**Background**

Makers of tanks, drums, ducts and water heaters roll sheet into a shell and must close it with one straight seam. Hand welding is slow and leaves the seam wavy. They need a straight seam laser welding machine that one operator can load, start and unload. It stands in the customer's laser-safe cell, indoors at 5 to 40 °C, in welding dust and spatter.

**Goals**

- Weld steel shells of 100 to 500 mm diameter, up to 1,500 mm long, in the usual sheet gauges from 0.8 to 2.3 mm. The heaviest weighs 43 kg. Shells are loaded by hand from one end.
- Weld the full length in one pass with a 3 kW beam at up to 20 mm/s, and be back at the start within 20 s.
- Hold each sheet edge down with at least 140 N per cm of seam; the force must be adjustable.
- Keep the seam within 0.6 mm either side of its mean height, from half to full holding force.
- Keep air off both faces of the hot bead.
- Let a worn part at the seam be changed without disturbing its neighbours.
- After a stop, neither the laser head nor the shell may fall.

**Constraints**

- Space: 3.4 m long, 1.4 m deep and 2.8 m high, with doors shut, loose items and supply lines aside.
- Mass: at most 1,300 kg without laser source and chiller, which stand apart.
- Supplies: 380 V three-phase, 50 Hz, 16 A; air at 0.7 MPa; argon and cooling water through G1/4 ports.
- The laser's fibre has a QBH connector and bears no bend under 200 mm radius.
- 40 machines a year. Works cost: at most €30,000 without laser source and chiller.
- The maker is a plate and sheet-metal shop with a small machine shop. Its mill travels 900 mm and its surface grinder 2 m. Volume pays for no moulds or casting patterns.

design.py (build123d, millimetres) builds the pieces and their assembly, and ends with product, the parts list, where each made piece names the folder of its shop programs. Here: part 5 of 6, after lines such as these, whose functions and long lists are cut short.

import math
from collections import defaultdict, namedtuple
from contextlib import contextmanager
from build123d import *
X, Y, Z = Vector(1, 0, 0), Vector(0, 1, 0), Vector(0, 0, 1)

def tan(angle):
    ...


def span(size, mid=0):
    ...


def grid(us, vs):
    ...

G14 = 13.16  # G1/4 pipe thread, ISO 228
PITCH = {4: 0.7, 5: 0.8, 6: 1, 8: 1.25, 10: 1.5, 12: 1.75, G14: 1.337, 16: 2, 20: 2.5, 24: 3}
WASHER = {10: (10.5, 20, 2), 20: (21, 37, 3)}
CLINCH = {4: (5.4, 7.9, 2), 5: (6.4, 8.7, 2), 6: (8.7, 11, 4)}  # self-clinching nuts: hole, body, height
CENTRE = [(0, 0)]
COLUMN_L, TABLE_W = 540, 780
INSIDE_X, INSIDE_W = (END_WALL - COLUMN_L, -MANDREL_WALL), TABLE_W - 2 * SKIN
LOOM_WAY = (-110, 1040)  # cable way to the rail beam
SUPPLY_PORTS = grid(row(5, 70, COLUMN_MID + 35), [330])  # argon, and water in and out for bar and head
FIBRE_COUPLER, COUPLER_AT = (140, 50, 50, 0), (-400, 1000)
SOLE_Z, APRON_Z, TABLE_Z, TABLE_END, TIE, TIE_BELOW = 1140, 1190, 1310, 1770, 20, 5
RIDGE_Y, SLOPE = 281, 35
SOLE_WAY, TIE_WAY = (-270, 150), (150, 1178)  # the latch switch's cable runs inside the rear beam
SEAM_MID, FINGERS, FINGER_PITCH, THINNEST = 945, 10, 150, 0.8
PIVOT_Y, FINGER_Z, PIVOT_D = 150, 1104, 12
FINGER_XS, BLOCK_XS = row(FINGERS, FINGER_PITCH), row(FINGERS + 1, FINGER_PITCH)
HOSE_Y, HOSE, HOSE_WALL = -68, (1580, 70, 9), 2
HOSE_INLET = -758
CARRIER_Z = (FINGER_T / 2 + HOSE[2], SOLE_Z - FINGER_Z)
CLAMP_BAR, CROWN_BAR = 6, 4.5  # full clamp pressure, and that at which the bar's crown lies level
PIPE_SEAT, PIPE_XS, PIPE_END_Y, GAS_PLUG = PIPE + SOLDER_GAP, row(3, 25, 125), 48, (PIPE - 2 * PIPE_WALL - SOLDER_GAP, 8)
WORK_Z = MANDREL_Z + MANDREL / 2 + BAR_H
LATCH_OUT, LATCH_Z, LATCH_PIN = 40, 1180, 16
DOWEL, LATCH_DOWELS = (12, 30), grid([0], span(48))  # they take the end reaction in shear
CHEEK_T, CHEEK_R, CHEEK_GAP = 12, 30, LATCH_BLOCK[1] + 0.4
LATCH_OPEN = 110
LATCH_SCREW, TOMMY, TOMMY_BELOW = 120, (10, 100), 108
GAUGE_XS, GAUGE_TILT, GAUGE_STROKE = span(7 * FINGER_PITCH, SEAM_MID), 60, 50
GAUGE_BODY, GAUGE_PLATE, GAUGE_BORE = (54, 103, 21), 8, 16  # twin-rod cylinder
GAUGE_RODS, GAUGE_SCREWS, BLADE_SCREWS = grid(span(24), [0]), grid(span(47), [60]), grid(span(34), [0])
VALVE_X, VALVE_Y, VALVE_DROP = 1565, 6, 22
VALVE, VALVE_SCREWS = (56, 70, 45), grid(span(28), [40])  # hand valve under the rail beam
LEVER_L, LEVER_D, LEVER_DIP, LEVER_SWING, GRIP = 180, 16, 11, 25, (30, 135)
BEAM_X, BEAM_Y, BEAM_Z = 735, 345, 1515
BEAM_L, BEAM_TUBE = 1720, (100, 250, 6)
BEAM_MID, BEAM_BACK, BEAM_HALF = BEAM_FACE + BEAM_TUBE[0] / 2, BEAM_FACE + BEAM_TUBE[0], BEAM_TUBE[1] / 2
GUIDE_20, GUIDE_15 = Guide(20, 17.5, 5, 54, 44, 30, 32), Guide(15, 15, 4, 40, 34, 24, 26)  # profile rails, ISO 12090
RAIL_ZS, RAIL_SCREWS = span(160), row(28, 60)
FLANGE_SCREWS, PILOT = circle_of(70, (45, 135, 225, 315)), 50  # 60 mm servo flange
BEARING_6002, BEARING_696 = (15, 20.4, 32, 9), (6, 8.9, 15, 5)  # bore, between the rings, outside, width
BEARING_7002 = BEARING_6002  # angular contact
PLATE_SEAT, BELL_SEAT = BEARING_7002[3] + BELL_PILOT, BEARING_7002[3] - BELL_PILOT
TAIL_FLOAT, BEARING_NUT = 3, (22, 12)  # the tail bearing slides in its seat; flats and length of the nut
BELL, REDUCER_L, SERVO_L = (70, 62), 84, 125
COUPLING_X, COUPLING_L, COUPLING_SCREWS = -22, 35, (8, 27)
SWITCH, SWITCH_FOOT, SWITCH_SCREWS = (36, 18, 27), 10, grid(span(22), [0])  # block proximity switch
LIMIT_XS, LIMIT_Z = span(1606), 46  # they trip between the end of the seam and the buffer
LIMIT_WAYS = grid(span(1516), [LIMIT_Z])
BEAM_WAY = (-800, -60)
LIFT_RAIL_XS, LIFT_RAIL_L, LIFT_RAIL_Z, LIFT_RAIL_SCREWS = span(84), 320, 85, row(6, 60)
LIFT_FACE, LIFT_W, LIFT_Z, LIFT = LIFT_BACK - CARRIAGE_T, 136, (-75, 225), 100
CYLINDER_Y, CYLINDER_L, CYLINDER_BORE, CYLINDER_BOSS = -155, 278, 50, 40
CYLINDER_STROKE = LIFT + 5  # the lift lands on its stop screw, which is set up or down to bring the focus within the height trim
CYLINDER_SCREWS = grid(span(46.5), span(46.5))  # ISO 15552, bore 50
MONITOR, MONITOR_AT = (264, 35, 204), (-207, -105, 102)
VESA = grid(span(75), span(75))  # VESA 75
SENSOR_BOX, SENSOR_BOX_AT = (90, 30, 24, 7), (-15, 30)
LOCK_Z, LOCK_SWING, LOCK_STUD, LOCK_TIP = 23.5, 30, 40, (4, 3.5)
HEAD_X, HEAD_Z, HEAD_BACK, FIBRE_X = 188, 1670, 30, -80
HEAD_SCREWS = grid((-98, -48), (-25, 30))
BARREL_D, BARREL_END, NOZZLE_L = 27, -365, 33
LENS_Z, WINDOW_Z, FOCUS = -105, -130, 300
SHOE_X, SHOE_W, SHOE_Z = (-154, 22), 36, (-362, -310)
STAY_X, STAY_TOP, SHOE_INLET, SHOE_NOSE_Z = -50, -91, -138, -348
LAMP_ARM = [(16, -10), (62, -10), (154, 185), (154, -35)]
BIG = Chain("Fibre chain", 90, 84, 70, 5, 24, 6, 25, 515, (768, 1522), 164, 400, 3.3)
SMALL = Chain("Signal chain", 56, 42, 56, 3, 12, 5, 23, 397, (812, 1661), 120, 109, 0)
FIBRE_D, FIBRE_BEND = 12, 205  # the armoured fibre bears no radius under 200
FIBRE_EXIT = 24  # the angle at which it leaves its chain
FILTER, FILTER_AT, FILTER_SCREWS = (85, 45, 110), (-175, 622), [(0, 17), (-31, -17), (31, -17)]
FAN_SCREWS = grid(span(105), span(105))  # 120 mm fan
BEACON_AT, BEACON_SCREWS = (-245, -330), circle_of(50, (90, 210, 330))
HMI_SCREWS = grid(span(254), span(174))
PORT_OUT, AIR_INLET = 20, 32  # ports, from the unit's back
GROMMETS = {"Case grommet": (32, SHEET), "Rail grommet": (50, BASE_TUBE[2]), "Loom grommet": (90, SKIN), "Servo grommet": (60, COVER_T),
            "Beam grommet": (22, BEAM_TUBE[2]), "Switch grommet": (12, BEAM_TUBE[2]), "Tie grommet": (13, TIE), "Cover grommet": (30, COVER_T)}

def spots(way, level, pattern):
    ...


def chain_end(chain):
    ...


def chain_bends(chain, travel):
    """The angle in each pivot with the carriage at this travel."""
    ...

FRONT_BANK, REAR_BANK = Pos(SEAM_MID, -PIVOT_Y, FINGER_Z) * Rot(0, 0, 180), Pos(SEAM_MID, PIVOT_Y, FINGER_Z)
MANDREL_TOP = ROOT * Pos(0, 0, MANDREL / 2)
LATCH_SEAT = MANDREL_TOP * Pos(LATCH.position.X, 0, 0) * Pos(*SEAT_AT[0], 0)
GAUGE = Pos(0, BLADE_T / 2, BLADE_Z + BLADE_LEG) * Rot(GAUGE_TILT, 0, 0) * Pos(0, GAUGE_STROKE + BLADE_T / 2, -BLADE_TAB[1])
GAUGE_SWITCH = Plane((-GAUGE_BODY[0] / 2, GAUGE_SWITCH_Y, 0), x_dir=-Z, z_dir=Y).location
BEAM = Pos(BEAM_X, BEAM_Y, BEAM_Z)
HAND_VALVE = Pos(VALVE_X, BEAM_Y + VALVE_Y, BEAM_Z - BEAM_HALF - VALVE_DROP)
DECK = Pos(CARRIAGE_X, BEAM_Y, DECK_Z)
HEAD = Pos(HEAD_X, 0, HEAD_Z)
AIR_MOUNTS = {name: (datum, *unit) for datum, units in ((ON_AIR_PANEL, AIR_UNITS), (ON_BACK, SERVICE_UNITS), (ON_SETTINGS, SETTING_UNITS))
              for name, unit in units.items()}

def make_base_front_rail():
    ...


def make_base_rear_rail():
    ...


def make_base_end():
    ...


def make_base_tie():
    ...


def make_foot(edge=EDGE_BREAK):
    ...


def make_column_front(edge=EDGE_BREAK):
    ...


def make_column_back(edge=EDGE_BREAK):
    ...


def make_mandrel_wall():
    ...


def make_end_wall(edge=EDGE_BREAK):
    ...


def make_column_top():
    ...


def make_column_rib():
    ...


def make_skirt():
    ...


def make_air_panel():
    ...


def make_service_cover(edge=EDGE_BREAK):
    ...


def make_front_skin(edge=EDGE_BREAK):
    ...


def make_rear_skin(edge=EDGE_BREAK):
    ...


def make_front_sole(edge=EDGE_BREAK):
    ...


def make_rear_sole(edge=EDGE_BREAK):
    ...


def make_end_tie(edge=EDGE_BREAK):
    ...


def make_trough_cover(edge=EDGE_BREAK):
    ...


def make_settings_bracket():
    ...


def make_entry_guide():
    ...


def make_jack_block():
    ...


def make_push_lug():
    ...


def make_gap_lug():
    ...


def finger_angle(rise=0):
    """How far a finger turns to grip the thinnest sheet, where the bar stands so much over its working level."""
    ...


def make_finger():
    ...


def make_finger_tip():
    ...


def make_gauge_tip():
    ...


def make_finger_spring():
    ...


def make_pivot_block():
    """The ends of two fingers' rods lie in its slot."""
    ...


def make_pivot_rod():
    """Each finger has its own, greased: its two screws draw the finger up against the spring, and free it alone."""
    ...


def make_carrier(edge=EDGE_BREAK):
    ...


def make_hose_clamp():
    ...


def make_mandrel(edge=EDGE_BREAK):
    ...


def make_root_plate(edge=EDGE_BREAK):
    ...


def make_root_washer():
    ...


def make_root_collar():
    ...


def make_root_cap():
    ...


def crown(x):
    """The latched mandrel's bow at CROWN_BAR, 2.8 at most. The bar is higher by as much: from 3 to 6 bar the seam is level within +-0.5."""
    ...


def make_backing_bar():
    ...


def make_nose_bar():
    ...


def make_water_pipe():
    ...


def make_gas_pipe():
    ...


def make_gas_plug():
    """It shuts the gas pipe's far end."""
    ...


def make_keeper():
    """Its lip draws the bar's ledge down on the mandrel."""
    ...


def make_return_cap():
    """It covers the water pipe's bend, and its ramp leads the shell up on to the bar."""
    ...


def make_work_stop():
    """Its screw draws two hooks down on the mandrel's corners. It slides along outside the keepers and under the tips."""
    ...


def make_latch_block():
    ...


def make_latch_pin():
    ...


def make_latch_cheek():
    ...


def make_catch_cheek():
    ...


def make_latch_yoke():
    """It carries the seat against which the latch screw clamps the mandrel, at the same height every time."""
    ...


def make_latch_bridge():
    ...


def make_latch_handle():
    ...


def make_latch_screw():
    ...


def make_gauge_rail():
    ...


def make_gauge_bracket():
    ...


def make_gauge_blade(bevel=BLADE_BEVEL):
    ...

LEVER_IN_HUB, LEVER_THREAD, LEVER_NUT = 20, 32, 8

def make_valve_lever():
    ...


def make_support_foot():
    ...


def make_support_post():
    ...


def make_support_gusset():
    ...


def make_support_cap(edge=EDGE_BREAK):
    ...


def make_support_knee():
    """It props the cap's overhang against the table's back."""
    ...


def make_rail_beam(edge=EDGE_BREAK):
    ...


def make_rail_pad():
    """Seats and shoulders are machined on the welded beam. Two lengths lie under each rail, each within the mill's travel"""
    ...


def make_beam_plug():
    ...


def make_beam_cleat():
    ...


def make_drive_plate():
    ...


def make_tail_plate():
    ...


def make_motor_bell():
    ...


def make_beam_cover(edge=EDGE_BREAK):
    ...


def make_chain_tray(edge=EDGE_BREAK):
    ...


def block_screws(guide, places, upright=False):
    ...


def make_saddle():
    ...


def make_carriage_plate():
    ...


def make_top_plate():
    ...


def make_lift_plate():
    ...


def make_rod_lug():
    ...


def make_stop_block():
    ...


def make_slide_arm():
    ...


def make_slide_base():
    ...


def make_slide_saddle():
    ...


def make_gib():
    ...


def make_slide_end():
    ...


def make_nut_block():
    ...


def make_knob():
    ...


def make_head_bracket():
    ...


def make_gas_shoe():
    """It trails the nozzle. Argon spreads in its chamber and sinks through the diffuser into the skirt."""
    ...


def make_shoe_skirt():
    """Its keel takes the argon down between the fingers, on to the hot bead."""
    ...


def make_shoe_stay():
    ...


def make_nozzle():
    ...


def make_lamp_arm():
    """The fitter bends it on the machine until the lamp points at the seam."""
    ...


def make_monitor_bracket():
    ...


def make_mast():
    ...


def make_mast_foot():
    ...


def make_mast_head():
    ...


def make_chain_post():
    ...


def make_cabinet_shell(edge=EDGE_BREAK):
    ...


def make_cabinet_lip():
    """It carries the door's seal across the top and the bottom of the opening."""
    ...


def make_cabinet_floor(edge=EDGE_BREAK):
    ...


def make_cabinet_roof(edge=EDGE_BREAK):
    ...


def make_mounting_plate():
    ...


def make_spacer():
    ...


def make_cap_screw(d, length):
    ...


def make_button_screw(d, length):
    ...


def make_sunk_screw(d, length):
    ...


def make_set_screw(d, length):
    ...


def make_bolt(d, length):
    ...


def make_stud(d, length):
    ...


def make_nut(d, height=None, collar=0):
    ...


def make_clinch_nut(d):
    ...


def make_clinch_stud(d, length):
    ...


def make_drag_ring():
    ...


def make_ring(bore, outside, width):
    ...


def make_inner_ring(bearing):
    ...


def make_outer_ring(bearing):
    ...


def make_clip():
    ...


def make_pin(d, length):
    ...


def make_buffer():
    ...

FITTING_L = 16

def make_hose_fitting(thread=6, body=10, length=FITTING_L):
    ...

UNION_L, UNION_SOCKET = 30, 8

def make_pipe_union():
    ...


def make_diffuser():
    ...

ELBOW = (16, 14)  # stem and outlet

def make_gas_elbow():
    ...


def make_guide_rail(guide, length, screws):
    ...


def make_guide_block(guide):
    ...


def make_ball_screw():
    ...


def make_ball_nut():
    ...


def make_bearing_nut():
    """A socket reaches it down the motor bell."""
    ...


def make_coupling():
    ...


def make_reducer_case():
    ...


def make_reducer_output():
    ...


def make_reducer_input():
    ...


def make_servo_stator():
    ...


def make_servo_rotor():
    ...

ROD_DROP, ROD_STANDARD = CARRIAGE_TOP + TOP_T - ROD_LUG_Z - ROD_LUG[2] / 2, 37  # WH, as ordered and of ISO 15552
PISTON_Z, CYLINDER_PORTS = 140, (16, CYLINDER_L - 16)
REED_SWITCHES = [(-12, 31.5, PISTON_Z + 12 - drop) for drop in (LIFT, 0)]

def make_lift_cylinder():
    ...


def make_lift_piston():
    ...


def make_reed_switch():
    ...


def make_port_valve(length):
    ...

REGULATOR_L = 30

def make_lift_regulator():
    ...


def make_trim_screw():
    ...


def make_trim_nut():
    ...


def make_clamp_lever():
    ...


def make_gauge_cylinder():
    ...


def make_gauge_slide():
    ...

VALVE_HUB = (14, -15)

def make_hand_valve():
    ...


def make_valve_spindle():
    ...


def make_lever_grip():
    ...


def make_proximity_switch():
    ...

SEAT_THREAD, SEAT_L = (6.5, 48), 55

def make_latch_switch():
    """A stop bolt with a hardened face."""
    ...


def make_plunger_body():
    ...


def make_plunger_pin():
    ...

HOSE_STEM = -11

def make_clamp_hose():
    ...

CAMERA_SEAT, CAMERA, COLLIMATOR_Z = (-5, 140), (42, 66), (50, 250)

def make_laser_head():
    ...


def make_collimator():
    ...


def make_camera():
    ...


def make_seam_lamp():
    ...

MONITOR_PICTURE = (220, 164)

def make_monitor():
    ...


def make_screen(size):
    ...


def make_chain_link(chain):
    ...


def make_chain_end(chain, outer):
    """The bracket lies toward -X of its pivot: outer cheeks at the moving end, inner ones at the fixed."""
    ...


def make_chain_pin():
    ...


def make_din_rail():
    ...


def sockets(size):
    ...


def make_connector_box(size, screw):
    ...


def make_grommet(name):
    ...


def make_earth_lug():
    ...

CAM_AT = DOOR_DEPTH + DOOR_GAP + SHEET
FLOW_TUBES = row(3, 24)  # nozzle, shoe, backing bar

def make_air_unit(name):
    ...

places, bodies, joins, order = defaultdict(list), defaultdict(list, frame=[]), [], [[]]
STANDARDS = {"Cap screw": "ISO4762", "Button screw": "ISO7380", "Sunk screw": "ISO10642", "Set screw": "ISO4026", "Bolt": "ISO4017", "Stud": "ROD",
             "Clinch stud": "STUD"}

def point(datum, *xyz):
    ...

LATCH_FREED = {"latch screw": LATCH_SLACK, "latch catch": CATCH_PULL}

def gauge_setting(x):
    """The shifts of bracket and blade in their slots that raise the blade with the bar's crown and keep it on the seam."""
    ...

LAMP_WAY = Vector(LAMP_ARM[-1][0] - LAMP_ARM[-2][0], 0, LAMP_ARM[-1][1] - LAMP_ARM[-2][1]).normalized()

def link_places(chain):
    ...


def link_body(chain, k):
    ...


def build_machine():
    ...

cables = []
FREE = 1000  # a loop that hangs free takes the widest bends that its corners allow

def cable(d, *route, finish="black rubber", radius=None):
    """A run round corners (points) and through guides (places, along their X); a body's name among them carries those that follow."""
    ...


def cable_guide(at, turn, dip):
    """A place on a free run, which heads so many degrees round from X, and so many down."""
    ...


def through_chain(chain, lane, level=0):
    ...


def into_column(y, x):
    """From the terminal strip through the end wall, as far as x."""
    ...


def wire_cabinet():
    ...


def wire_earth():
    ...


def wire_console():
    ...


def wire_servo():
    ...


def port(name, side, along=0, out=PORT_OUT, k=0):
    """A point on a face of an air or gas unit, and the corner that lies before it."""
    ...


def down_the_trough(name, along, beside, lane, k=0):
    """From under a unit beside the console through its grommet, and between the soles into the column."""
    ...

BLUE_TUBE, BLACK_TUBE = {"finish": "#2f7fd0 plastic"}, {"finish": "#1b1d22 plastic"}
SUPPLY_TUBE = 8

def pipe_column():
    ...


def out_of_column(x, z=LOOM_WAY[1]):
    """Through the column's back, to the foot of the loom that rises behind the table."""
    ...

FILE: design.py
def feed_beam():
    low = LOOM_WAY[1] - 22
    back, z = BEAM_Y + BEAM_BACK, BEAM_Z + LIMIT_Z
    for at, (hole_at, _), y, lane in zip(LIMIT_XS, LIMIT_WAYS, (-20, -35), (-4, 4)):
        x, side, way = LOOM_WAY[0] + 20 + lane, math.copysign(1, at), point(BEAM, BEAM_WAY[0] + lane, BEAM_BACK, BEAM_WAY[1])
        hole_x = BEAM_X + hole_at
        cable(3.5, *into_column(y, -250), (-250, y, low - 80), (-250, 215, low), *out_of_column(x, low), (way.X, 485, way.Z), way - Y * 50,
              (hole_x, back - 50, z),
              (hole_x, BEAM_Y - 11, z), (BEAM_X + at - side * SWITCH[0] / 2, BEAM_Y - 11, z))
    (x, y), (_, z), seat = SOLE_WAY, TIE_WAY, point(LATCH_SEAT, 5, 0, SEAT_L - 4)
    cable(3.5, *into_column(-50, x), (x, -50, 900), (x, y, 1050), (x, y, z), (TABLE_END + LATCH_OUT, y, z), "latch", seat + (40, 90, 0),
          seat + X * 40, seat)
    valve = point(HAND_VALVE, -VALVE[0] / 2, 0, 0)
    x, behind, under = LOOM_WAY[0] - 10, TABLE_W / 2 + 24, point(HAND_VALVE, -12, 20, VALVE_DROP - VALVE[2])
    start, _ = port("Valve manifold", Z, 39, 30)
    loop = [(1425, behind, APRON_Z), (1425, behind, 1372), (1470, under.Y, 1356), under - Z * 50]
    cable(SUPPLY_TUBE, start, (start.X, start.Y, 900), (x, 330, low), (x, behind + 10, low), (x, behind + 10, APRON_Z), *loop, under, radius=25)

    # The gauges' tubes and leads lie loose on the slope, long enough for every station
    def on_slope(x, y):
        return x, y, TABLE_Z + 6 - (RIDGE_Y - y) * tan(SLOPE)

    for k, (x, (rod, _)) in enumerate((x, rod) for x in GAUGE_XS for rod in GAUGE_RODS):
        start, y = gauge_setting(x)[0] * GAUGE * Pos(rod, GAUGE_PLATE + GAUGE_BODY[1], 0), 270 - 5 * k
        rise, inlet = valve.X - 30 + 5 * k, valve + Y * (40 - 10 * k)
        way = [(x + rod, y)] if x < SEAM_MID else [(x + rod, y - 36), (SEAM_MID, y - 36), (SEAM_MID, y)]
        cable(4, start.position, point(start, 0, 34, 0), *(on_slope(*p) for p in way), on_slope(rise - 20, y), (rise, RIDGE_Y + 15, TABLE_Z + 16),
              (rise, inlet.Y, inlet.Z), inlet, **BLACK_TUBE)
    for k, x in enumerate(GAUGE_XS):
        switch, y, down = gauge_setting(x)[0] * GAUGE * GAUGE_SWITCH * Pos(0, 3.5, 14), 218 - 4 * k, -300 - 8 * k
        cable(3, *into_column(-62 - 8 * k, down), (down, -62 - 8 * k, 900), (down, 0, 1050), (down, 0, TABLE_Z - 70), on_slope(down, y),
              on_slope(switch.position.X, y), point(switch, 0, 0, 40), switch.position)


def feed_carriage():
    top = chain_end(SMALL)[1]

    def riser(lane, level=0):
        x, z = LOOM_WAY[0] + lane, SMALL.start[1] + level
        return (x, 485, LOOM_WAY[1] + level), (x, 485, z), (x, SMALL.y + lane, z), *through_chain(SMALL, lane, level), "travel"

    def hose(lane, start):
        return start, (start.X, start.Y, 900), (LOOM_WAY[0] + lane, 320, LOOM_WAY[1]), *riser(lane)

    def argon(lane, *outlet):
        return *down_the_trough("Flowmeter", *outlet), (-210, 250, LOOM_WAY[1] + 20), (LOOM_WAY[0] + lane, 320, LOOM_WAY[1]), *riser(lane)

    cable(48, (LOOM_WAY[0], 485, LOOM_WAY[1] + 60), (LOOM_WAY[0], 485, SMALL.start[1] - 60), finish="#6e6f6c plastic")  # the loom's sleeve
    box = [point(DECK, SENSOR_BOX_AT[0], SENSOR_BOX_AT[1] + y, SENSOR_BOX[2]) for y in sockets(SENSOR_BOX)]
    lane = box[-1].Y - SMALL.y
    cable(10, *into_column(0, -220), (-220, 0, LOOM_WAY[1]), (-220, 215, LOOM_WAY[1]), (LOOM_WAY[0] + lane, 215, LOOM_WAY[1]), *riser(lane),
          (box[-1].X, box[-1].Y, top), box[-1])
    for lane, along, out, height in zip((-17, -10), (-39, -13), (0, REGULATOR_L), CYLINDER_PORTS):
        inlet, x = point(DECK, 24, CYLINDER_Y + 43.5 + out, height), 19 - lane
        cable(6, *hose(lane, port("Valve manifold", Z, along, 30)[0]), (x, SMALL.y + lane, top), (x, 320, top), inlet + (45, 45, 0), inlet + X * 45,
              inlet, **BLUE_TUBE)
    pilot, tee = point(DECK, 0, CYLINDER_Y + 64.5, CYLINDER_PORTS[0]), inlet + (-6, 6.5, 0)  # air that lowers the head opens the check valve
    cable(4, "travel", pilot, pilot + Y * 36, (tee.X, pilot.Y + 36, tee.Z), tee, **BLUE_TUBE)
    nose, shoe = point(HEAD, BARREL_D / 2 + ELBOW[0], 0, SHOE_NOSE_Z + ELBOW[1]), point(HEAD, SHOE_INLET, 0, SHOE_Z[1] + FITTING_L)
    # The nozzle's hose rises along the barrel before it swings out, so that the lowered head keeps it off the end tie
    cable(6, *argon(-3, FLOW_TUBES[0], (0, 7), 36), (20, SMALL.y - 3, top), (-5, 300, 1990), (-10, 240, 2100), (8, 200, 2200), (100, 130, 2235),
          (200, 90, 2180),
          "height trim", (345, 60, 1930), (402, 60, 1730), (368, 40, 1610), nose + Z * 230, nose, **BLACK_TUBE, radius=120)
    cable(6, *argon(4, FLOW_TUBES[1], (7, 0), 28), (12, SMALL.y + 4, top), (20, 330, 2000), (110, 230, 2075), (120, 110, 1980),
          "height trim", (125, 70, 1760), (125, 70, 1560), (55, 0, 1460), shoe + Z * 30, shoe, finish="#5f86b5 plastic", radius=120)
    for start, at in zip(box, REED_SWITCHES):
        end = point(DECK, 0, CYLINDER_Y + 7, 0) + at
        cable(3, "travel", start, (start.X, start.Y, end.Z), end)
    back = point(DECK, *MONITOR_AT) + (100, 0, 40)
    cable(5, "travel", box[2], box[2] + Z * 50, back + Y * 60, back, radius=FREE)
    camera, wobble = point(HEAD, CAMERA_SEAT[0], 0, CAMERA_SEAT[1] + CAMERA[0]), point(HEAD, FIBRE_X, 27, -70)
    arch = [(130, 260, 1990), (150, 130, 2130), (235, 40, 2175), "height trim", (255, 0, 2075), camera + (-18, 0, 125), camera + Z * CAMERA[1] / 2]
    video, light = ([p if isinstance(p, str) else Vector(p) + Y * beside for p in arch] for beside in (5, 10))
    cable(5, "travel", box[3], box[3] + Z * 110, *arch, radius=FREE)
    side = point(DECK, *MONITOR_AT) + (MONITOR[0] / 2, -12, -20)
    cable(5, "travel", side, side + X * 22, side + (50, 70, -40), side + (130, 100, 0), *video, radius=FREE)
    knee, elbow, lamp = (point(HEAD, x, 10, z) for x, z in LAMP_ARM[1:])
    cable(3, "travel", box[4], box[4] + Z * 110, *light[:-1], camera + (50, 10, 40), knee + (-20, 0, 25), knee + (10, 0, 20), elbow,
          lamp - LAMP_WAY * 8, radius=40)
    lane, level = -10, 10
    cable(6, *into_column(-10, -235), (-235, -10, LOOM_WAY[1] - 40), (-235, 230, LOOM_WAY[1] + level), (LOOM_WAY[0] + lane, 230, LOOM_WAY[1] + level),
          *riser(lane, level), (24, SMALL.y + lane, top - level), (30, 335, 1970), (100, 250, 2030), (105, 100, 1940), "height trim",
          wobble + (0, 35, 160), wobble + Y * 35, wobble, radius=30)

    # The fibre and the head's water run through the large chain, and leave between two crossbars before its end
    socket, last, crest = point(HEAD, FIBRE_X, 0, COLLIMATOR_Z[1]), BIG.links - 3, Vector(178, BIG.y, 2455)
    pivot = link_places(BIG)[last].position
    loop = [(90, 415, 2400), (140, 290, 2370), (240, 250, 2460), (380, 220, 2405), (355, 120, 2265), "height trim", (195, 55, 2170), socket + Z * 170,
            socket]
    cable(32, "travel", crest + (pivot - crest) / 3, crest, *loop, finish="#1c1c1f plastic", radius=FREE)
    coupler = Vector(COUPLER_AT[0], TABLE_W / 2 + FIBRE_COUPLER[2] / 2, COUPLER_AT[1] + FIBRE_COUPLER[0] / 2)
    # The wrap's loop is too tight for the fibre: it leaves one link earlier, and arches forward with slack for lift and trims
    outlet = link_places(BIG)[last - 1] * Rot(0, FIBRE_EXIT, 0) * Pos(BIG.pitch / 2, 0, 0)
    bow = ["travel", cable_guide((225, 210, 2475), 280, 5), "height trim", cable_guide((135, -85, 2305), 210, 55),
           cable_guide((85, -35, 2065), 65, 55), cable_guide(socket + Z * 10, 0, 90), socket]
    cable(FIBRE_D, coupler, coupler + Z * 50, (coupler.X, BIG.y, BIG.start[1]), *through_chain(BIG, 0)[:2 * last - 1], outlet, *bow,
          radius=FIBRE_BEND)
    supply, back = ([(x, INSIDE_W / 2, z), (x, 345, z)] for x, z in SUPPLY_PORTS[3:])
    below, above = (port("Flow switch", side, k=1)[0] for side in (-Z, Z))
    cable(SUPPLY_TUBE, *supply, below - Z * 70, below)
    for source, side in zip(([above, above + Z * 40, (-171, 345, above.Z + 60)], back), (-1, 1)):
        at, high, y = LOOM_WAY[0] + 10 * side, LOOM_WAY[1] + 22, BIG.y + 11 * side
        feed = [*source, (at, 345, high), (at, y, high), (at, y, BIG.start[1])]
        wrapped = [p if isinstance(p, str) else Vector(p) + Vector(7, 7, -7 * (p is not socket)) * side for p in loop]
        cable(SUPPLY_TUBE, *feed, *through_chain(BIG, 11 * side)[:2 * last + 1], pivot + Y * 11 * side, "travel", crest + Y * 11 * side, *wrapped,
              radius=110)


def lay_cables():
    for lay in (wire_cabinet, wire_earth, wire_console, wire_servo, pipe_column, feed_beam, feed_carriage):
        lay()
    return cables


def flows():
    hoses = [{"of": "air", "bar": CLAMP_BAR, "in": (SEAM_MID + HOSE_INLET - 8, y, FINGER_Z + CARRIER_Z[0] - HOSE[2] + HOSE_STEM),
              "out": (SEAM_MID - HOSE_INLET, y, FINGER_Z + CARRIER_Z[0] - HOSE[2] / 2), "bore": 3} for y in span(2 * (PIVOT_Y + HOSE_Y))]
    back, _, out = (point(MANDREL_TOP, x, PIPE_END_Y + UNION_L - UNION_SOCKET - 2, PIPE_SEAT / 2) for x in PIPE_XS)
    return [*hoses, {"of": "water", "bar": 3, "in": out, "out": back, "bore": 2.5}]


# Parts list

STEEL, SHEET_STEEL, ALUMINIUM, C45, STAINLESS = "mild steel S235", "steel DC01", "aluminium 6061-T6", "steel C45", "stainless steel 304"
BLUE, BLACK, PALE, DARK = "#0a3275 paint", "#141416 paint", "#e2e0d8 paint", "#414143 paint"
ANODISED = "#18181b anodised"
MADE = {
    (STEEL, BLUE): ["Base front rail", "Base rear rail", "Base end", "Base tie", "Foot", "Column front", "Column back", "Mandrel wall", "End wall",
                    "Column top", "Column rib", "Skirt", "Air panel", "Front skin", "Rear skin", "Front sole", "Rear sole", "End tie", "Jack block",
                    "Push lug", "Gap lug", "Support foot", "Support post", "Support gusset", "Support cap", "Support knee", "Entry guide"],
    (STEEL, BLACK): ["Rail beam", "Beam plug", "Beam cleat", "Chain tray", "Monitor bracket", "Mast", "Mast foot", "Mast head", "Chain post",
                     "Rail pad"],
    (STEEL, "blackened steel"): ["Carrier", "Pivot block", "Hose clamp", "Work stop", "Latch block", "Latch cheek",
                                 "Latch bridge", "Latch handle", "Gauge rail", "Gauge bracket", "Catch cheek", "Latch yoke"],
    ("structural steel S355", "blackened steel"): ["Root plate", "Root collar", "Root cap", "Root washer"],
    (C45, "blackened steel"): ["Mandrel", "Pivot rod", "Latch pin", "Latch screw", "Shoe stay"],
    (C45, "zinc steel"): ["Valve lever"],
    (STEEL, "zinc steel"): ["Spacer"],
    ("galvanised steel DX51D", "zinc steel"): ["Mounting plate"],
    ("spring steel", "blackened steel"): ["Finger spring"],
    (STAINLESS, "stainless steel"): ["Gauge blade"],
    (STEEL, "#202022 paint"): ["Lamp arm"],
    (SHEET_STEEL, BLUE): ["Service cover"],
    (SHEET_STEEL, BLACK): ["Beam cover"],
    (SHEET_STEEL, DARK): ["Trough cover", "Console panel", "Settings bracket"],
    (SHEET_STEEL, PALE): ["Cabinet shell", "Cabinet floor", "Cabinet roof", "Cabinet lip", "Cabinet door"],
    (SHEET_STEEL, "#c4c3bd paint"): ["Console back", "Console front", "Console left", "Console right"],
    (ALUMINIUM, "#4b4c50 anodised"): ["Finger", "Keeper"],
    (ALUMINIUM, "aluminium"): ["Slide arm", "Slide base", "Slide end", "Head bracket", "Gas shoe"],
    (ALUMINIUM, ANODISED): ["Drive plate", "Tail plate", "Motor bell", "Saddle", "Carriage plate", "Top plate", "Lift plate", "Rod lug", "Stop block",
                            "Knob", "Shoe skirt"],
    ("cast iron", "steel"): ["Slide saddle"],
    ("brass C360", "brass"): ["Nut block", "Gas plug", "Gib"],
    ("copper", "copper"): ["Finger tip", "Gauge tip", "Backing bar", "Nose bar", "Water pipe", "Gas pipe", "Return cap", "Nozzle"],
}


def threads(way, level, pattern, d, length, pitch=None, male=False):
    return [{"male": male, "d": d, "pitch": pitch or PITCH[d], "from": s.position, "to": s.position + way * length}
            for s in spots(way, level, pattern)]


def unit(description, material, **parts):
    """The parts of one bought unit: finish, grams and lists of threads for each."""
    return {name.replace("_", " "): {"bought": description, "material": material, "finish": finish, "grams": grams,
                                     **({"threads": sum(tapped, [])} if tapped else {})} for name, (finish, grams, *tapped) in parts.items()}

def parts_list():
    black, grey, barrel = "#17171a plastic", "#c9cbcc plastic", threads(-Z, 0, CENTRE, 22, 12, 1.5, True)
    port, gland = threads(-Z, 0, CENTRE, G14, 8, male=True), threads(-Z, 0, CENTRE, 22, 10, 1.5, True)
    return {
        **{name: {"folder": name.lower().replace(" ", "_"), "material": material, "finish": finish} for (material, finish), names in MADE.items()
           for name in names},
        **{name: {"bought": name.replace(kind, standard), "finish": "blackened steel"} for name in places
           for kind, standard in STANDARDS.items() if name.startswith(kind + " M")},
        "Washer M10": {"bought": "ISO7089 M10"},
        "Washer M20": {"bought": "ISO7089 M20", "finish": "blackened steel"},
        "Nut M20": {"bought": "ISO4032 M20", "finish": "blackened steel"},
        **{f"Lock nut M{d}": {"bought": f"ISO10511 M{d}"} for d in (4, 8)},
        **{f"Thin nut M{d}": {"bought": f"ISO4035 M{d}"} for d in (4, 8, 12, 16, 24)},
        **{f"Clinch nut M{d}": {"bought": f"CLINCH M{d}"} for d in CLINCH},
        "Dowel": {"bought": "ISO2338 12x30"},
        "Drag ring": {"bought": "ORING 14x1.5"},
        "Rod nut": {"bought": "ISO4035 M16x1.5"},
        "Clip": {"bought": "DIN6799 12"},
        "Tommy bar": {"bought": "ISO2338 10x100", "finish": "blackened steel"},
        "Buffer": {"bought": "FOOT 20x4"},
        **{f"Bearing {size} {ring}": {"bought": f"BEARING {size}"} for size in (6002, 696) for ring in ("inner", "outer")},
        **unit("angular contact ball bearing 7002, sealed, for a preloaded pair", "steel", Bearing_7002_inner=("steel", 11),
               Bearing_7002_outer=("steel", 20)),
        **unit("linear guide size 20, rail 1720 with two short blocks", "steel", Travel_rail=("steel", 3800),
               Travel_block=("steel", 210, threads(-Z, GUIDE_20.block_h, block_screws(GUIDE_20, CENTRE), 5, 8))),
        **unit("linear guide size 15, rail 320 with two short blocks", "steel", Lift_rail=("steel", 460),
               Lift_block=("steel", 100, threads(-Z, GUIDE_15.block_h, block_screws(GUIDE_15, CENTRE), 4, 8))),
        **unit("ball screw 20 x 10 with flange nut, ends machined", "steel",
               Ball_screw=("steel", 4000, threads(-X, 1 - BELL_SEAT, CENTRE, 15, 13, 1, True)), Ball_nut=("steel", 330)),
        **unit("hexagon bearing lock nut M15 x 1 with locking screw", "steel",
               Bearing_nut=("blackened steel", 20, threads(Z, 0, CENTRE, 15, BEARING_NUT[1], 1))),
        **unit("shaft coupling 12 to 14, 15 N m", "steel", Coupling=("steel", 150, threads(-Z, 15, [(-x, 0) for x in COUPLING_SCREWS], 5, 9))),
        **unit("planetary reducer size 60, 5:1, with clamp hub", "steel",
               Reducer_case=("blackened steel", 720, threads(Z, -REDUCER_L, FLANGE_SCREWS, 5, 12)),
               Reducer_output=("steel", 300), Reducer_input=("steel", 90)),
        **unit("AC servo motor 230 V 400 W, 3000 rpm, 1.27 N m, with 17-bit encoder", "steel", Servo_stator=(BLACK, 1000),
               Servo_rotor=("steel", 350)),
        **unit(f"air cylinder ISO 15552, bore 50, stroke {CYLINDER_STROKE}, rod {ROD_DROP - ROD_STANDARD:g} longer, "
               "with stroke adjuster and two reed switches",
               "aluminium", Reed_switch=(black, 10),
               Lift_cylinder=("aluminium", 1500, threads(Z, 0, CYLINDER_SCREWS, 8, 16), threads(-Y, 32.5, grid([0], CYLINDER_PORTS), G14, 10)),
               Lift_piston=("chrome", 800, threads(-Z, -ROD_DROP, CENTRE, 16, 32, 1.5, True))),
        **unit("piloted check valve with throttle G1/4", "brass", Check_valve=("chrome", 70, port)),
        **unit("screw-in pressure regulator G1/4 with return check, set to 0.05 MPa", "brass",
               Lift_regulator=("chrome", 95, port, threads(-Z, REGULATOR_L, CENTRE, G14, 10))),
        **unit("throttle elbow G1/4", "brass", Throttle=("chrome", 45, port)),
        **unit("miniature ball screw 8 x 2.5 with nut, ends machined", "steel", Trim_screw=("steel", 78),
               Trim_nut=("steel", 27, threads(-X, 0, CENTRE, 15, 7.5, 1, True))),
        **unit("indexable clamp lever M6 x 40 with dog point", "zinc",
               Clamp_lever=("#85868a paint", 50, threads(Z, LOCK_TIP[1], CENTRE, 6, LOCK_STUD - LOCK_TIP[1], male=True))),
        **unit("spring index plunger M10, pin 6", "steel", Plunger_pin=("blackened steel", 16),
               Plunger_body=("blackened steel", 15, threads(-Z, 0, CENTRE, 10, CHEEK_T - 1, male=True))),
        **unit("twin-rod air cylinder, bore 16, stroke 50, with a reed switch", "aluminium", Gauge_cylinder=(ANODISED, 240), Gauge_switch=(black, 10),
               Gauge_slide=("steel", 90, threads(Y, 0, BLADE_SCREWS, 4, GAUGE_PLATE))),
        **unit("rotary hand valve 4/2 with detent", "zinc", Hand_valve=(BLACK, 420),
               Valve_spindle=("blackened steel", 160, threads(-X, VALVE_HUB[0], [(VALVE_HUB[1], 0)], LEVER_D, LEVER_IN_HUB + 4))),
        **unit("taper grip M16", "bakelite", Lever_grip=(black, 90, threads(Z, 0, CENTRE, LEVER_D, LEVER_THREAD + 4))),
        **unit("inductive proximity switch 24 V, range 5, sensing on top", "PBT-GF30", Proximity_switch=(black, 25)),
        **unit("stop bolt M12 for 5 kN with built-in switch 24 V, which closes 0.3 before its face", "steel",
               Latch_switch=("blackened steel", 45, threads(Z, SEAT_THREAD[0], CENTRE, 12, SEAT_THREAD[1] - SEAT_THREAD[0], male=True))),
        **unit("lay-flat clamp hose 70 wide, 16 bar, with inlet elbow", "rubber NBR", Clamp_hose=("black rubber", 560)),
        **unit("hose fitting M6 with sealing ring", "brass", Hose_fitting=("chrome", 7, threads(-Z, 0, CENTRE, 6, 6, male=True))),
        **unit("solder union for 6 mm pipe, with cap nut for 8 mm tube", "brass", Pipe_union=("brass", 26)),
        **unit("sintered bronze filter plate, 3 thick", "bronze", Diffuser=("bronze", 25)),
        **unit("long swivel elbow M6 with sealing ring", "brass", Gas_elbow=("chrome", 16, threads(-Z, 0, CENTRE, 6, 6, male=True))),
        **unit("bulkhead coupler G1/4 for 8 mm tube", "brass", Supply_coupler=("brass", 50, threads(-Z, 0, CENTRE, G14, 6, male=True))),
        **unit(f"fibre laser welding head 24 V 20 W, for a beam of 3 kW, QBH, focus {FOCUS}, water cooled", "aluminium", Collimator=(ANODISED, 750),
               Laser_head=("aluminium", 3600, threads(-Y, HEAD_BACK, HEAD_SCREWS, 6, 12), threads(Z, BARREL_END, CENTRE, 16, 14, 1),
                           threads(-Z, CAMERA_SEAT[1], [(CAMERA_SEAT[0], 0)], 25.4, 8, 0.794), threads(Z, STAY_TOP, [(STAY_X, 0)], 8, 14),
                           threads(-X, 26, [(0, LAMP_ARM[0][1])], 8, 12), threads(-X, BARREL_D / 2, [(0, SHOE_NOSE_Z)], 6, 6))),
        **unit("seam camera 24 V 2 W, C mount", "aluminium", Camera=("#b0142c paint", 220, threads(-Z, 0, CENTRE, 25.4, 5, 0.794, True))),
        **unit("LED spot lamp 24 V 3 W", "aluminium", Seam_lamp=("aluminium", 110, threads(Z, 0, CENTRE, 8, 12))),
        **unit("video monitor 24 V 10 W, brass inserts", "ABS", Monitor=(black, 850, threads(-Y, 0, VESA, 4, 9)),
               Monitor_screen=("#5d8fc4 plastic", 90)),
        **unit("cable chain 84 x 70, pitch 90", "PA6-GF30", Fibre_chain_link=("#232328 plastic", 150), Fibre_chain_anchor=("#232328 plastic", 120),
               Fibre_chain_end=("#232328 plastic", 120), Chain_pin=("#e6d53c plastic", 5)),
        **unit("cable chain 42 x 56, pitch 56", "PA6-GF30", Signal_chain_link=(black, 38), Signal_chain_anchor=(black, 26),
               Signal_chain_end=(black, 26)),
        **unit("DIN rail 35 x 7.5", "steel", DIN_rail=("zinc steel", 160)),
        **unit("slotted wire duct 40 x 60", "PVC", Wire_duct=("#8d9296 plastic", 160)),
        **unit("circuit breaker 3-pole 400 V C10", "PA6", Main_breaker=("white plastic", 340)),
        **unit("circuit breaker 2-pole 230 V C4", "PA6", Control_breaker=("white plastic", 220)),
        **unit("contactor 12 A, coil 24 V", "PA6", Contactor=(grey, 450)),
        **unit("power supply 230 V to 24 V 10 A", "aluminium", Power_supply=("aluminium", 1000)),
        **unit("two-channel safety relay 24 V", "PA6", Safety_relay=("#e8c51c plastic", 190)),
        **unit("PLC 24 V, 24 inputs, 16 outputs, pulse train", "ABS", PLC=("#33363b plastic", 620)),
        **unit("analogue output module 24 V, 0 to 10 V", "ABS", Analogue_module=("#33363b plastic", 180)),
        **unit("changeover interface relay 24 V with socket", "PA6", Relay=("#d9822b plastic", 60)),
        **unit("driver 24 V for the head's wobble motor", "aluminium", Wobble_driver=("#33363b plastic", 350)),
        **unit("terminal strip, 39 ways, 2.5 mm2, with earth terminals and fuses for the 24 V branches", "PA6", Terminal_strip=(grey, 520)),
        **unit("servo drive 230 V 400 W, 8.4 A peak", "aluminium", Servo_drive=("#33363b plastic", 900)),
        **unit("line filter 400 V 10 A", "steel", Line_filter=("zinc steel", 650, threads(Y, 0, FILTER_SCREWS, 5, 10))),
        **unit("filter fan 120 mm 24 V 4 W", "PBT-GF30", Fan=(black, 160, threads(Z, 0, FAN_SCREWS, 4, 25))),
        **unit("isolator switch 4-pole 400 V 20 A with shrouded terminals and earth terminal", "PA6", Isolator=("#c81e1e plastic", 130, barrel)),
        **unit("push button 22 mm 24 V, amber", "PC", Amber_button=("#f0b03c plastic", 30, barrel)),
        **unit("push button 22 mm 24 V, green", "PC", Green_button=("#27a184 plastic", 30, barrel)),
        **unit("push button 22 mm 24 V, yellow", "PC", Yellow_button=("#efcf2e plastic", 30, barrel)),
        **unit("mushroom button 22 mm 24 V, yellow", "PC", Yellow_mushroom=("#f7d30a plastic", 42, barrel)),
        **unit("mushroom button 22 mm 24 V, green", "PC", Green_mushroom=("#3aa183 plastic", 42, barrel)),
        **unit("emergency stop button 22 mm 24 V, two contacts", "PC", Stop_button=("#d2231e plastic", 45, barrel)),
        **unit("selector switch 22 mm 24 V", "PC", Selector=(black, 35, barrel)),
        **unit("ring nut M22 x 1.5", "brass", Ring_nut=("chrome", 6, threads(Z, 0, CENTRE, 22, 4, 1.5))),
        **unit("touch panel 10 inch 24 V 8 W, brass inserts", "ABS", Touch_panel=("#eeeeea plastic", 900, threads(Z, 0, HMI_SCREWS, 4, 6.5)),
               Touch_screen=("#33373c plastic", 60)),
        **unit("tower beacon 24 V 5 W, amber", "PC", Beacon_base=("#ece8e2 plastic", 260, threads(Z, 0, BEACON_SCREWS, 4, 10)),
               Beacon_lens=("#fbc20c plastic", 420)),
        **unit("panel socket M22, 12 poles, 24 V", "brass", Laser_socket=("chrome", 60, barrel)),
        **unit("distribution box M8, 7 sockets, 24 V", "PA6", Sensor_box=(black, 120)),
        **unit("terminal block, 20 ways, 24 V", "PA6", Console_terminals=(grey, 190)),
        **unit("fibre coupler QBH to QBH", "aluminium", Fibre_coupler=(ANODISED, 900)),
        **unit("cable gland M22 x 1.5, gripping 10 to 14", "PA6", Mains_gland=(black, 14, gland)),
        **unit("cable gland M22 x 1.5, gripping 6 to 10", "PA6", Pedal_gland=(black, 14, gland)),
        **{name: {"bought": f"grommet for a {d} mm hole", "material": "rubber EPDM", "finish": "black rubber", "grams": d // 5}
           for name, (d, _) in GROMMETS.items()},
        **unit("earth terminal M5: ring lug between two nuts with lock washers", "brass", Earth_lug=("brass", 6, threads(Z, 0, CENTRE, 5, 12))),
        **unit("self-adhesive foam strip 16 x 6", "foam", Door_seal=("black rubber", 50)),
        **unit("offset cabinet hinge 50 mm", "zinc", Hinge_fixed=("chrome", 50), Hinge_moving=("chrome", 65)),
        **unit("quarter-turn cabinet lock for a double-bit key", "zinc", Lock_body=("chrome", 190, barrel),
               Lock_spindle=("chrome", 70, threads(Z, -CAM_AT - 2.5, CENTRE, 6, 14))),
        **unit("cam 45 for a quarter-turn lock", "steel", Lock_cam=("zinc steel", 22)),
        **unit("manifold of four bistable solenoid valves 5/2, 24 V 3 W each, in two pressure zones, with exhaust silencers", "aluminium",
               Valve_manifold=("aluminium", 1300)),
        **unit("air regulator 0.05 to 0.85 MPa with backflow check and gauge", "aluminium", Clamp_regulator=(grey, 260)),
        **unit("filter regulator G1/4 with gauge and lockable exhausting shut-off valve", "aluminium",
               Filter_regulator=(grey, 560, threads(-X, AIR_MOUNTS["Filter regulator"][2][0] / 2, [(0, AIR_INLET)], G14, 10))),
        **unit("soft-start and exhaust valve 3/2, spring return, 24 V 3 W", "aluminium", Dump_valve=("aluminium", 380)),
        **unit("argon flowmeter, three tubes of 25 l/min with needle valves", "acrylic", Flowmeter=("clear", 420)),
        **unit("air pressure switch 24 V", "PA6", Pressure_switch=(black, 70)),
        **unit("argon solenoid valve 24 V 5 W", "brass", Gas_valve=("brass", 280)),
        **unit("water flow switch 24 V", "brass", Flow_switch=("brass", 320)),
        **unit("twin foot switch 24 V with hood", "aluminium", Pedal_base=("#b4b0a8 paint", 1300), Pedal_hood=("#fbb00a paint", 700),
               Treadle=("#a6a39d paint", 220)),
        **unit("plug IEC 60309 400 V 16 A, five poles", "PA6", Mains_plug=("#c8281e plastic", 190)),
    }


def show():
    """Unlatch, latch, centre, clamp each edge, lower the head, weld the seam, lift."""
    def bank(name, shut):
        datum = FRONT_BANK if name == "front" else REAR_BANK
        return {f"{name} finger {k + 1}": round(finger_angle(crown(point(datum, x, 0, 0).X)), 2) * shut for k, x in enumerate(FINGER_XS)}

    def gauges(stroke):
        return {f"gauge {k + 1}": stroke for k in range(len(GAUGE_XS))}

    def carriage(travel):
        move = {"travel": travel}
        for chain in (BIG, SMALL):
            bends = [now - drawn for now, drawn in zip(chain_bends(chain, travel), chain_bends(chain, 0))]
            move |= {link_body(chain, k): round(bend, 3) for k, bend in enumerate(bends) if k not in (0, chain.links // 2, chain.links - 1)}
        return move

    length, in_focus = FINGERS * FINGER_PITCH, round(WORK_Z + THINNEST - (HEAD_Z - LIFT + LENS_Z - FOCUS), 1)
    return [
        {"move": {**LATCH_FREED, "cross trim lock": LOCK_SWING, "height trim lock": LOCK_SWING}, "seconds": 0.3},
        {"move": {"latch": LATCH_OPEN, "cross trim": -20}, "seconds": 0.5},
        {"move": {"latch": 0, "cross trim": 0, **gauges(GAUGE_STROKE)}, "seconds": 0.5},
        {"move": {"latch screw": 0, "latch catch": 0}, "seconds": 0.2},
        {"move": bank("front", True), "seconds": 0.2},
        {"move": {**gauges(0), **bank("rear", True), "height trim": in_focus}, "seconds": 0.5},
        {"move": {"lift": -LIFT, "cross trim lock": 0, "height trim lock": 0}, "seconds": 0.5},
        *({"move": carriage(length * k / 20), "seconds": 0.15, "steady": True} for k in range(1, 21)),
        {"move": {"lift": 0, **bank("front", False), **bank("rear", False)}, "seconds": 0.5},
    ]


def copies_of(name, piece):
    return [place * piece for place in places[name]]


if __name__ == "__main__":
    followers = build_machine()
    assembly = Compound(children=[
        places["Base rear rail"][0] * make_base_rear_rail(),  # Base rear rail-1
        places["Base tie"][0] * make_base_tie(),  # Base tie-1
        *copies_of("Base end", make_base_end()),  # Base end
        places["Base front rail"][0] * make_base_front_rail(),  # Base front rail-1
        *copies_of("Foot", make_foot()),  # Foot
        places["Mandrel wall"][0] * make_mandrel_wall(),  # Mandrel wall-1
        *copies_of("Column rib", make_column_rib()),  # Column rib
        places["End wall"][0] * make_end_wall(),  # End wall-1
        places["Column top"][0] * make_column_top(),  # Column top-1
        places["Air panel"][0] * make_air_panel(),  # Air panel-1
        places["Column front"][0] * make_column_front(),  # Column front-1
        places["Column back"][0] * make_column_back(),  # Column back-1
        places["Jack block"][0] * make_jack_block(),  # Jack block-1
        *copies_of("Push lug", make_push_lug()),  # Push lug
        places["Front sole"][0] * make_front_sole(),  # Front sole-1
        *copies_of("Gap lug", make_gap_lug()),  # Gap lug
        *copies_of("Skirt", make_skirt()),  # Skirt
        places["Front skin"][0] * make_front_skin(),  # Front skin-1
        places["Rear sole"][0] * make_rear_sole(),  # Rear sole-1
        places["Rear skin"][0] * make_rear_skin(),  # Rear skin-1
        places["End tie"][0] * make_end_tie(),  # End tie-1
        *copies_of("Entry guide", make_entry_guide()),  # Entry guide
        *copies_of("Support foot", make_support_foot()),  # Support foot
        *copies_of("Support post", make_support_post()),  # Support post
        *copies_of("Support gusset", make_support_gusset()),  # Support gusset
        *copies_of("Support cap", make_support_cap()),  # Support cap
        *copies_of("Support knee", make_support_knee()),  # Support knee
        places["Valve manifold"][0] * make_air_unit("Valve manifold"),  # Valve manifold-1
        places["Dump valve"][0] * make_air_unit("Dump valve"),  # Dump valve-1
        places["Pressure switch"][0] * make_air_unit("Pressure switch"),  # Pressure switch-1
        places["Gas valve"][0] * make_air_unit("Gas valve"),  # Gas valve-1
        *copies_of("Flow switch", make_air_unit("Flow switch")),  # Flow switch
        *copies_of("Button screw M5x10", make_button_screw(5, 10)),  # Button screw M5x10
        places["Filter regulator"][0] * make_air_unit("Filter regulator"),  # Filter regulator-1
        *copies_of("Supply coupler", make_hose_fitting(G14, 20, 32)),  # Supply coupler
        places["Stud M5x25"][0] * make_stud(5, 25),  # Stud M5x25-1
        *copies_of("Earth lug", make_earth_lug()),  # Earth lug
        places["Fibre coupler"][0] * make_connector_box(FIBRE_COUPLER, 5),  # Fibre coupler-1
        places["Service cover"][0] * make_service_cover(),  # Service cover-1
        *copies_of("Rail grommet", make_grommet("Rail grommet")),  # Rail grommet
        places["Loom grommet"][0] * make_grommet("Loom grommet"),  # Loom grommet-1
        places["Tie grommet"][0] * make_grommet("Tie grommet"),  # Tie grommet-1
        places["Trough cover"][0] * make_trough_cover(),  # Trough cover-1
        *copies_of("Clinch nut M5", make_clinch_nut(5)),  # Clinch nut M5
        places["Servo grommet"][0] * make_grommet("Servo grommet"),  # Servo grommet-1
        *copies_of("Cover grommet", make_grommet("Cover grommet")),  # Cover grommet
        places["Settings bracket"][0] * make_settings_bracket(),  # Settings bracket-1
        *copies_of("Clamp regulator", make_air_unit("Clamp regulator")),  # Clamp regulator
        places["Flowmeter"][0] * make_air_unit("Flowmeter"),  # Flowmeter-1
        *copies_of("Stud M20x100", make_stud(20, 100)),  # Stud M20x100
        places["Thin nut M24"][0] * make_nut(24, 12),  # Thin nut M24-1
        places["Bolt M24x100"][0] * make_bolt(24, 100),  # Bolt M24x100-1
        places["Mandrel"][0] * make_mandrel(),  # Mandrel-1
        places["Root collar"][0] * make_root_collar(),  # Root collar-1
        places["Root cap"][0] * make_root_cap(),  # Root cap-1
        places["Root plate"][0] * make_root_plate(),  # Root plate-1
        places["Backing bar"][0] * make_backing_bar(),  # Backing bar-1
        places["Nose bar"][0] * make_nose_bar(),  # Nose bar-1
        places["Water pipe"][0] * make_water_pipe(),  # Water pipe-1
        places["Gas pipe"][0] * make_gas_pipe(),  # Gas pipe-1
        places["Gas plug"][0] * make_gas_plug(),  # Gas plug-1
        *copies_of("Pipe union", make_pipe_union()),  # Pipe union
        places["Return cap"][0] * make_return_cap(),  # Return cap-1
        *copies_of("Sunk screw M5x20", make_sunk_screw(5, 20)),  # Sunk screw M5x20
        *copies_of("Keeper", make_keeper()),  # Keeper
        *copies_of("Sunk screw M4x10", make_sunk_screw(4, 10)),  # Sunk screw M4x10
        places["Work stop"][0] * make_work_stop(),  # Work stop-1
        places["Cap screw M8x45"][0] * make_cap_screw(8, 45),  # Cap screw M8x45-1
        *copies_of("Set screw M12x50", make_set_screw(12, 50)),  # Set screw M12x50
        *copies_of("Bolt M12x50", make_bolt(12, 50)),  # Bolt M12x50
        *copies_of("Root washer", make_root_washer()),  # Root washer
        *copies_of("Nut M20", make_nut(20)),  # Nut M20
        *copies_of("Carrier", make_carrier()),  # Carrier
        *copies_of("Clamp hose", make_clamp_hose()),  # Clamp hose
        *copies_of("Hose clamp", make_hose_clamp()),  # Hose clamp
        *copies_of("Cap screw M5x20", make_cap_screw(5, 20)),  # Cap screw M5x20
        *copies_of("Pivot block", make_pivot_block()),  # Pivot block
        *copies_of("Cap screw M6x55", make_cap_screw(6, 55)),  # Cap screw M6x55
        *copies_of("Finger spring", make_finger_spring()),  # Finger spring
        *copies_of("Finger", make_finger()),  # Finger
        *copies_of("Finger tip", make_finger_tip()),  # Finger tip
        *copies_of("Set screw M8x30", make_set_screw(8, 30)),  # Set screw M8x30
        *copies_of("Pivot rod", make_pivot_rod()),  # Pivot rod
        *copies_of("Cap screw M6x20", make_cap_screw(6, 20)),  # Cap screw M6x20
        *copies_of("Washer M10", make_ring(*WASHER[10])),  # Washer M10
        *copies_of("Cap screw M10x30", make_cap_screw(10, 30)),  # Cap screw M10x30
        *copies_of("Lock nut M8", make_nut(8, collar=2.4)),  # Lock nut M8
        *copies_of("Bolt M8x55", make_bolt(8, 55)),  # Bolt M8x55
        *copies_of("Gauge tip", make_gauge_tip()),  # Gauge tip
        *copies_of("Dowel", make_pin(*DOWEL)),  # Dowel
        places["Latch block"][0] * make_latch_block(),  # Latch block-1
        *copies_of("Cap screw M12x75", make_cap_screw(12, 75)),  # Cap screw M12x75
        places["Latch bridge"][0] * make_latch_bridge(),  # Latch bridge-1
        places["Latch cheek"][0] * make_latch_cheek(),  # Latch cheek-1
        places["Latch handle"][0] * make_latch_handle(),  # Latch handle-1
        places["Latch yoke"][0] * make_latch_yoke(),  # Latch yoke-1
        places["Catch cheek"][0] * make_catch_cheek(),  # Catch cheek-1
        places["Latch switch"][0] * make_latch_switch(),  # Latch switch-1
        places["Thin nut M12"][0] * make_nut(12, 6),  # Thin nut M12-1
        places["Latch pin"][0] * make_latch_pin(),  # Latch pin-1
        *copies_of("Clip", make_clip()),  # Clip
        places["Latch screw"][0] * make_latch_screw(),  # Latch screw-1
        places["Tommy bar"][0] * make_pin(*TOMMY),  # Tommy bar-1
        places["Plunger body"][0] * make_plunger_body(),  # Plunger body-1
        places["Plunger pin"][0] * make_plunger_pin(),  # Plunger pin-1
        places["Gauge rail"][0] * make_gauge_rail(),  # Gauge rail-1
        *copies_of("Sunk screw M6x16", make_sunk_screw(6, 16)),  # Sunk screw M6x16
        *copies_of("Gauge bracket", make_gauge_bracket()),  # Gauge bracket
        *copies_of("Gauge cylinder", make_gauge_cylinder()),  # Gauge cylinder
        *copies_of("Gauge slide", make_gauge_slide()),  # Gauge slide
        *copies_of("Gauge switch", make_reed_switch()),  # Gauge switch
        *copies_of("Cap screw M4x25", make_cap_screw(4, 25)),  # Cap screw M4x25
        *copies_of("Gauge blade", make_gauge_blade()),  # Gauge blade
        *copies_of("Button screw M4x10", make_button_screw(4, 10)),  # Button screw M4x10
        *copies_of("Button screw M6x12", make_button_screw(6, 12)),  # Button screw M6x12
        places["Rail beam"][0] * make_rail_beam(),  # Rail beam-1
        *copies_of("Beam plug", make_beam_plug()),  # Beam plug
        *copies_of("Beam cleat", make_beam_cleat()),  # Beam cleat
        *copies_of("Rail pad", make_rail_pad()),  # Rail pad
        *copies_of("Button screw M8x12", make_button_screw(8, 12)),  # Button screw M8x12
        places["Beam grommet"][0] * make_grommet("Beam grommet"),  # Beam grommet-1
        *copies_of("Switch grommet", make_grommet("Switch grommet")),  # Switch grommet
        *copies_of("Travel rail", make_guide_rail(GUIDE_20, BEAM_L, RAIL_SCREWS)),  # Travel rail
        *copies_of("Cap screw M5x16", make_cap_screw(5, 16)),  # Cap screw M5x16
        *copies_of("Proximity switch", make_proximity_switch()),  # Proximity switch
        *copies_of("Cap screw M4x16", make_cap_screw(4, 16)),  # Cap screw M4x16
        *copies_of("Travel block", make_guide_block(GUIDE_20)),  # Travel block
        places["Saddle"][0] * make_saddle(),  # Saddle-1
        places["Cap screw M10x16"][0] * make_cap_screw(10, 16),  # Cap screw M10x16-1
        places["Ball screw"][0] * make_ball_screw(),  # Ball screw-1
        places["Ball nut"][0] * make_ball_nut(),  # Ball nut-1
        places["Drive plate"][0] * make_drive_plate(),  # Drive plate-1
        *copies_of("Bearing 7002 outer", make_outer_ring(BEARING_7002)),  # Bearing 7002 outer
        *copies_of("Bearing 7002 inner", make_inner_ring(BEARING_7002)),  # Bearing 7002 inner
        places["Motor bell"][0] * make_motor_bell(),  # Motor bell-1
        *copies_of("Buffer", make_buffer()),  # Buffer
        *copies_of("Button screw M8x25", make_button_screw(8, 25)),  # Button screw M8x25
        places["Bearing nut"][0] * make_bearing_nut(),  # Bearing nut-1
        places["Coupling"][0] * make_coupling(),  # Coupling-1
        places["Reducer case"][0] * make_reducer_case(),  # Reducer case-1
        places["Reducer output"][0] * make_reducer_output(),  # Reducer output-1
        places["Reducer input"][0] * make_reducer_input(),  # Reducer input-1
        *copies_of("Set screw M5x8", make_set_screw(5, 8)),  # Set screw M5x8
        places["Servo stator"][0] * make_servo_stator(),  # Servo stator-1
        places["Servo rotor"][0] * make_servo_rotor(),  # Servo rotor-1
        places["Bearing 6002 outer"][0] * make_outer_ring(BEARING_6002),  # Bearing 6002 outer-1
        places["Bearing 6002 inner"][0] * make_inner_ring(BEARING_6002),  # Bearing 6002 inner-1
        places["Tail plate"][0] * make_tail_plate(),  # Tail plate-1
        places["Beam cover"][0] * make_beam_cover(),  # Beam cover-1
        places["Hand valve"][0] * make_hand_valve(),  # Hand valve-1
        places["Valve spindle"][0] * make_valve_spindle(),  # Valve spindle-1
        *copies_of("Cap screw M5x55", make_cap_screw(5, 55)),  # Cap screw M5x55
        *copies_of("Thin nut M16", make_nut(16, 8)),  # Thin nut M16
        places["Valve lever"][0] * make_valve_lever(),  # Valve lever-1
        places["Lever grip"][0] * make_lever_grip(),  # Lever grip-1
        *copies_of("Washer M20", make_ring(*WASHER[20])),  # Washer M20
        *copies_of("Bolt M20x45", make_bolt(20, 45)),  # Bolt M20x45
        places["Chain tray"][0] * make_chain_tray(),  # Chain tray-1
        *copies_of("Clinch nut M6", make_clinch_nut(6)),  # Clinch nut M6
        places["Carriage plate"][0] * make_carriage_plate(),  # Carriage plate-1
        *copies_of("Cap screw M8x25", make_cap_screw(8, 25)),  # Cap screw M8x25
        *copies_of("Lift rail", make_guide_rail(GUIDE_15, LIFT_RAIL_L, LIFT_RAIL_SCREWS)),  # Lift rail
        *copies_of("Lift block", make_guide_block(GUIDE_15)),  # Lift block
        places["Stop block"][0] * make_stop_block(),  # Stop block-1
        *copies_of("Thin nut M8", make_nut(8, 4)),  # Thin nut M8
        places["Bolt M8x40"][0] * make_bolt(8, 40),  # Bolt M8x40-1
        *copies_of("Cap screw M8x40", make_cap_screw(8, 40)),  # Cap screw M8x40
        places["Lift plate"][0] * make_lift_plate(),  # Lift plate-1
        places["Rod lug"][0] * make_rod_lug(),  # Rod lug-1
        *copies_of("Cap screw M6x65", make_cap_screw(6, 65)),  # Cap screw M6x65
        places["Top plate"][0] * make_top_plate(),  # Top plate-1
        places["Lift cylinder"][0] * make_lift_cylinder(),  # Lift cylinder-1
        places["Lift piston"][0] * make_lift_piston(),  # Lift piston-1
        *copies_of("Reed switch", make_reed_switch()),  # Reed switch
        *copies_of("Cap screw M8x35", make_cap_screw(8, 35)),  # Cap screw M8x35
        places["Rod nut"][0] * make_nut(16, 8),  # Rod nut-1
        places["Check valve"][0] * make_port_valve(26),  # Check valve-1
        places["Lift regulator"][0] * make_lift_regulator(),  # Lift regulator-1
        places["Throttle"][0] * make_port_valve(20),  # Throttle-1
        places["Slide arm"][0] * make_slide_arm(),  # Slide arm-1
        *copies_of("Slide base", make_slide_base()),  # Slide base
        *copies_of("Slide end", make_slide_end()),  # Slide end
        *copies_of("Bearing 696 outer", make_outer_ring(BEARING_696)),  # Bearing 696 outer
        *copies_of("Bearing 696 inner", make_inner_ring(BEARING_696)),  # Bearing 696 inner
        *copies_of("Nut block", make_nut_block()),  # Nut block
        *copies_of("Trim screw", make_trim_screw()),  # Trim screw
        *copies_of("Trim nut", make_trim_nut()),  # Trim nut
        *copies_of("Slide saddle", make_slide_saddle()),  # Slide saddle
        *copies_of("Cap screw M4x12", make_cap_screw(4, 12)),  # Cap screw M4x12
        *copies_of("Gib", make_gib()),  # Gib
        *copies_of("Set screw M4x16", make_set_screw(4, 16)),  # Set screw M4x16
        *copies_of("Thin nut M4", make_nut(4, 2.2)),  # Thin nut M4
        *copies_of("Drag ring", make_drag_ring()),  # Drag ring
        *copies_of("Knob", make_knob()),  # Knob
        *copies_of("Set screw M4x8", make_set_screw(4, 8)),  # Set screw M4x8
        *copies_of("Clamp lever", make_clamp_lever()),  # Clamp lever
        places["Monitor"][0] * make_monitor(),  # Monitor-1
        places["Monitor screen"][0] * make_screen(MONITOR_PICTURE),  # Monitor screen-1
        places["Monitor bracket"][0] * make_monitor_bracket(),  # Monitor bracket-1
        places["Mast foot"][0] * make_mast_foot(),  # Mast foot-1
        places["Mast"][0] * make_mast(),  # Mast-1
        places["Mast head"][0] * make_mast_head(),  # Mast head-1
        places["Sensor box"][0] * make_connector_box(SENSOR_BOX, 5),  # Sensor box-1
        places["Chain post"][0] * make_chain_post(),  # Chain post-1
        places["Head bracket"][0] * make_head_bracket(),  # Head bracket-1
        places["Laser head"][0] * make_laser_head(),  # Laser head-1
        places["Collimator"][0] * make_collimator(),  # Collimator-1
        places["Camera"][0] * make_camera(),  # Camera-1
        places["Shoe stay"][0] * make_shoe_stay(),  # Shoe stay-1
        places["Gas shoe"][0] * make_gas_shoe(),  # Gas shoe-1
        places["Cap screw M6x30"][0] * make_cap_screw(6, 30),  # Cap screw M6x30-1
        places["Diffuser"][0] * make_diffuser(),  # Diffuser-1
        places["Shoe skirt"][0] * make_shoe_skirt(),  # Shoe skirt-1
        places["Hose fitting"][0] * make_hose_fitting(),  # Hose fitting-1
        places["Gas elbow"][0] * make_gas_elbow(),  # Gas elbow-1
        places["Nozzle"][0] * make_nozzle(),  # Nozzle-1
        places["Lamp arm"][0] * make_lamp_arm(),  # Lamp arm-1
        places["Seam lamp"][0] * make_seam_lamp(),  # Seam lamp-1
        *copies_of("Signal chain link", make_chain_link(SMALL)),  # Signal chain link
        places["Signal chain anchor"][0] * make_chain_end(SMALL, outer=False),  # Signal chain anchor-1
        places["Signal chain end"][0] * make_chain_end(SMALL, outer=True),  # Signal chain end-1
        *copies_of("Fibre chain link", make_chain_link(BIG)),  # Fibre chain link
        places["Fibre chain anchor"][0] * make_chain_end(BIG, outer=False),  # Fibre chain anchor-1
        *copies_of("Chain pin", make_chain_pin()),  # Chain pin
        places["Fibre chain end"][0] * make_chain_end(BIG, outer=True),  # Fibre chain end-1
        places["Cabinet shell"][0] * make_cabinet_shell(),  # Cabinet shell-1
        *copies_of("Clinch nut M4", make_clinch_nut(4)),  # Clinch nut M4
        *copies_of("Clinch stud M5x16", make_clinch_stud(5, 16)),  # Clinch stud M5x16
        places["Cabinet floor"][0] * make_cabinet_floor(),  # Cabinet floor-1
        places["Cabinet roof"][0] * make_cabinet_roof(),  # Cabinet roof-1
        *copies_of("Cabinet lip", make_cabinet_lip()),  # Cabinet lip
        *copies_of("Spacer", make_spacer()),  # Spacer
        places["Mounting plate"][0] * make_mounting_plate(),  # Mounting plate-1
        *copies_of("DIN rail", make_din_rail()),  # DIN rail
        *copies_of("Button screw M4x8", make_button_screw(4, 8)),  # Button screw M4x8
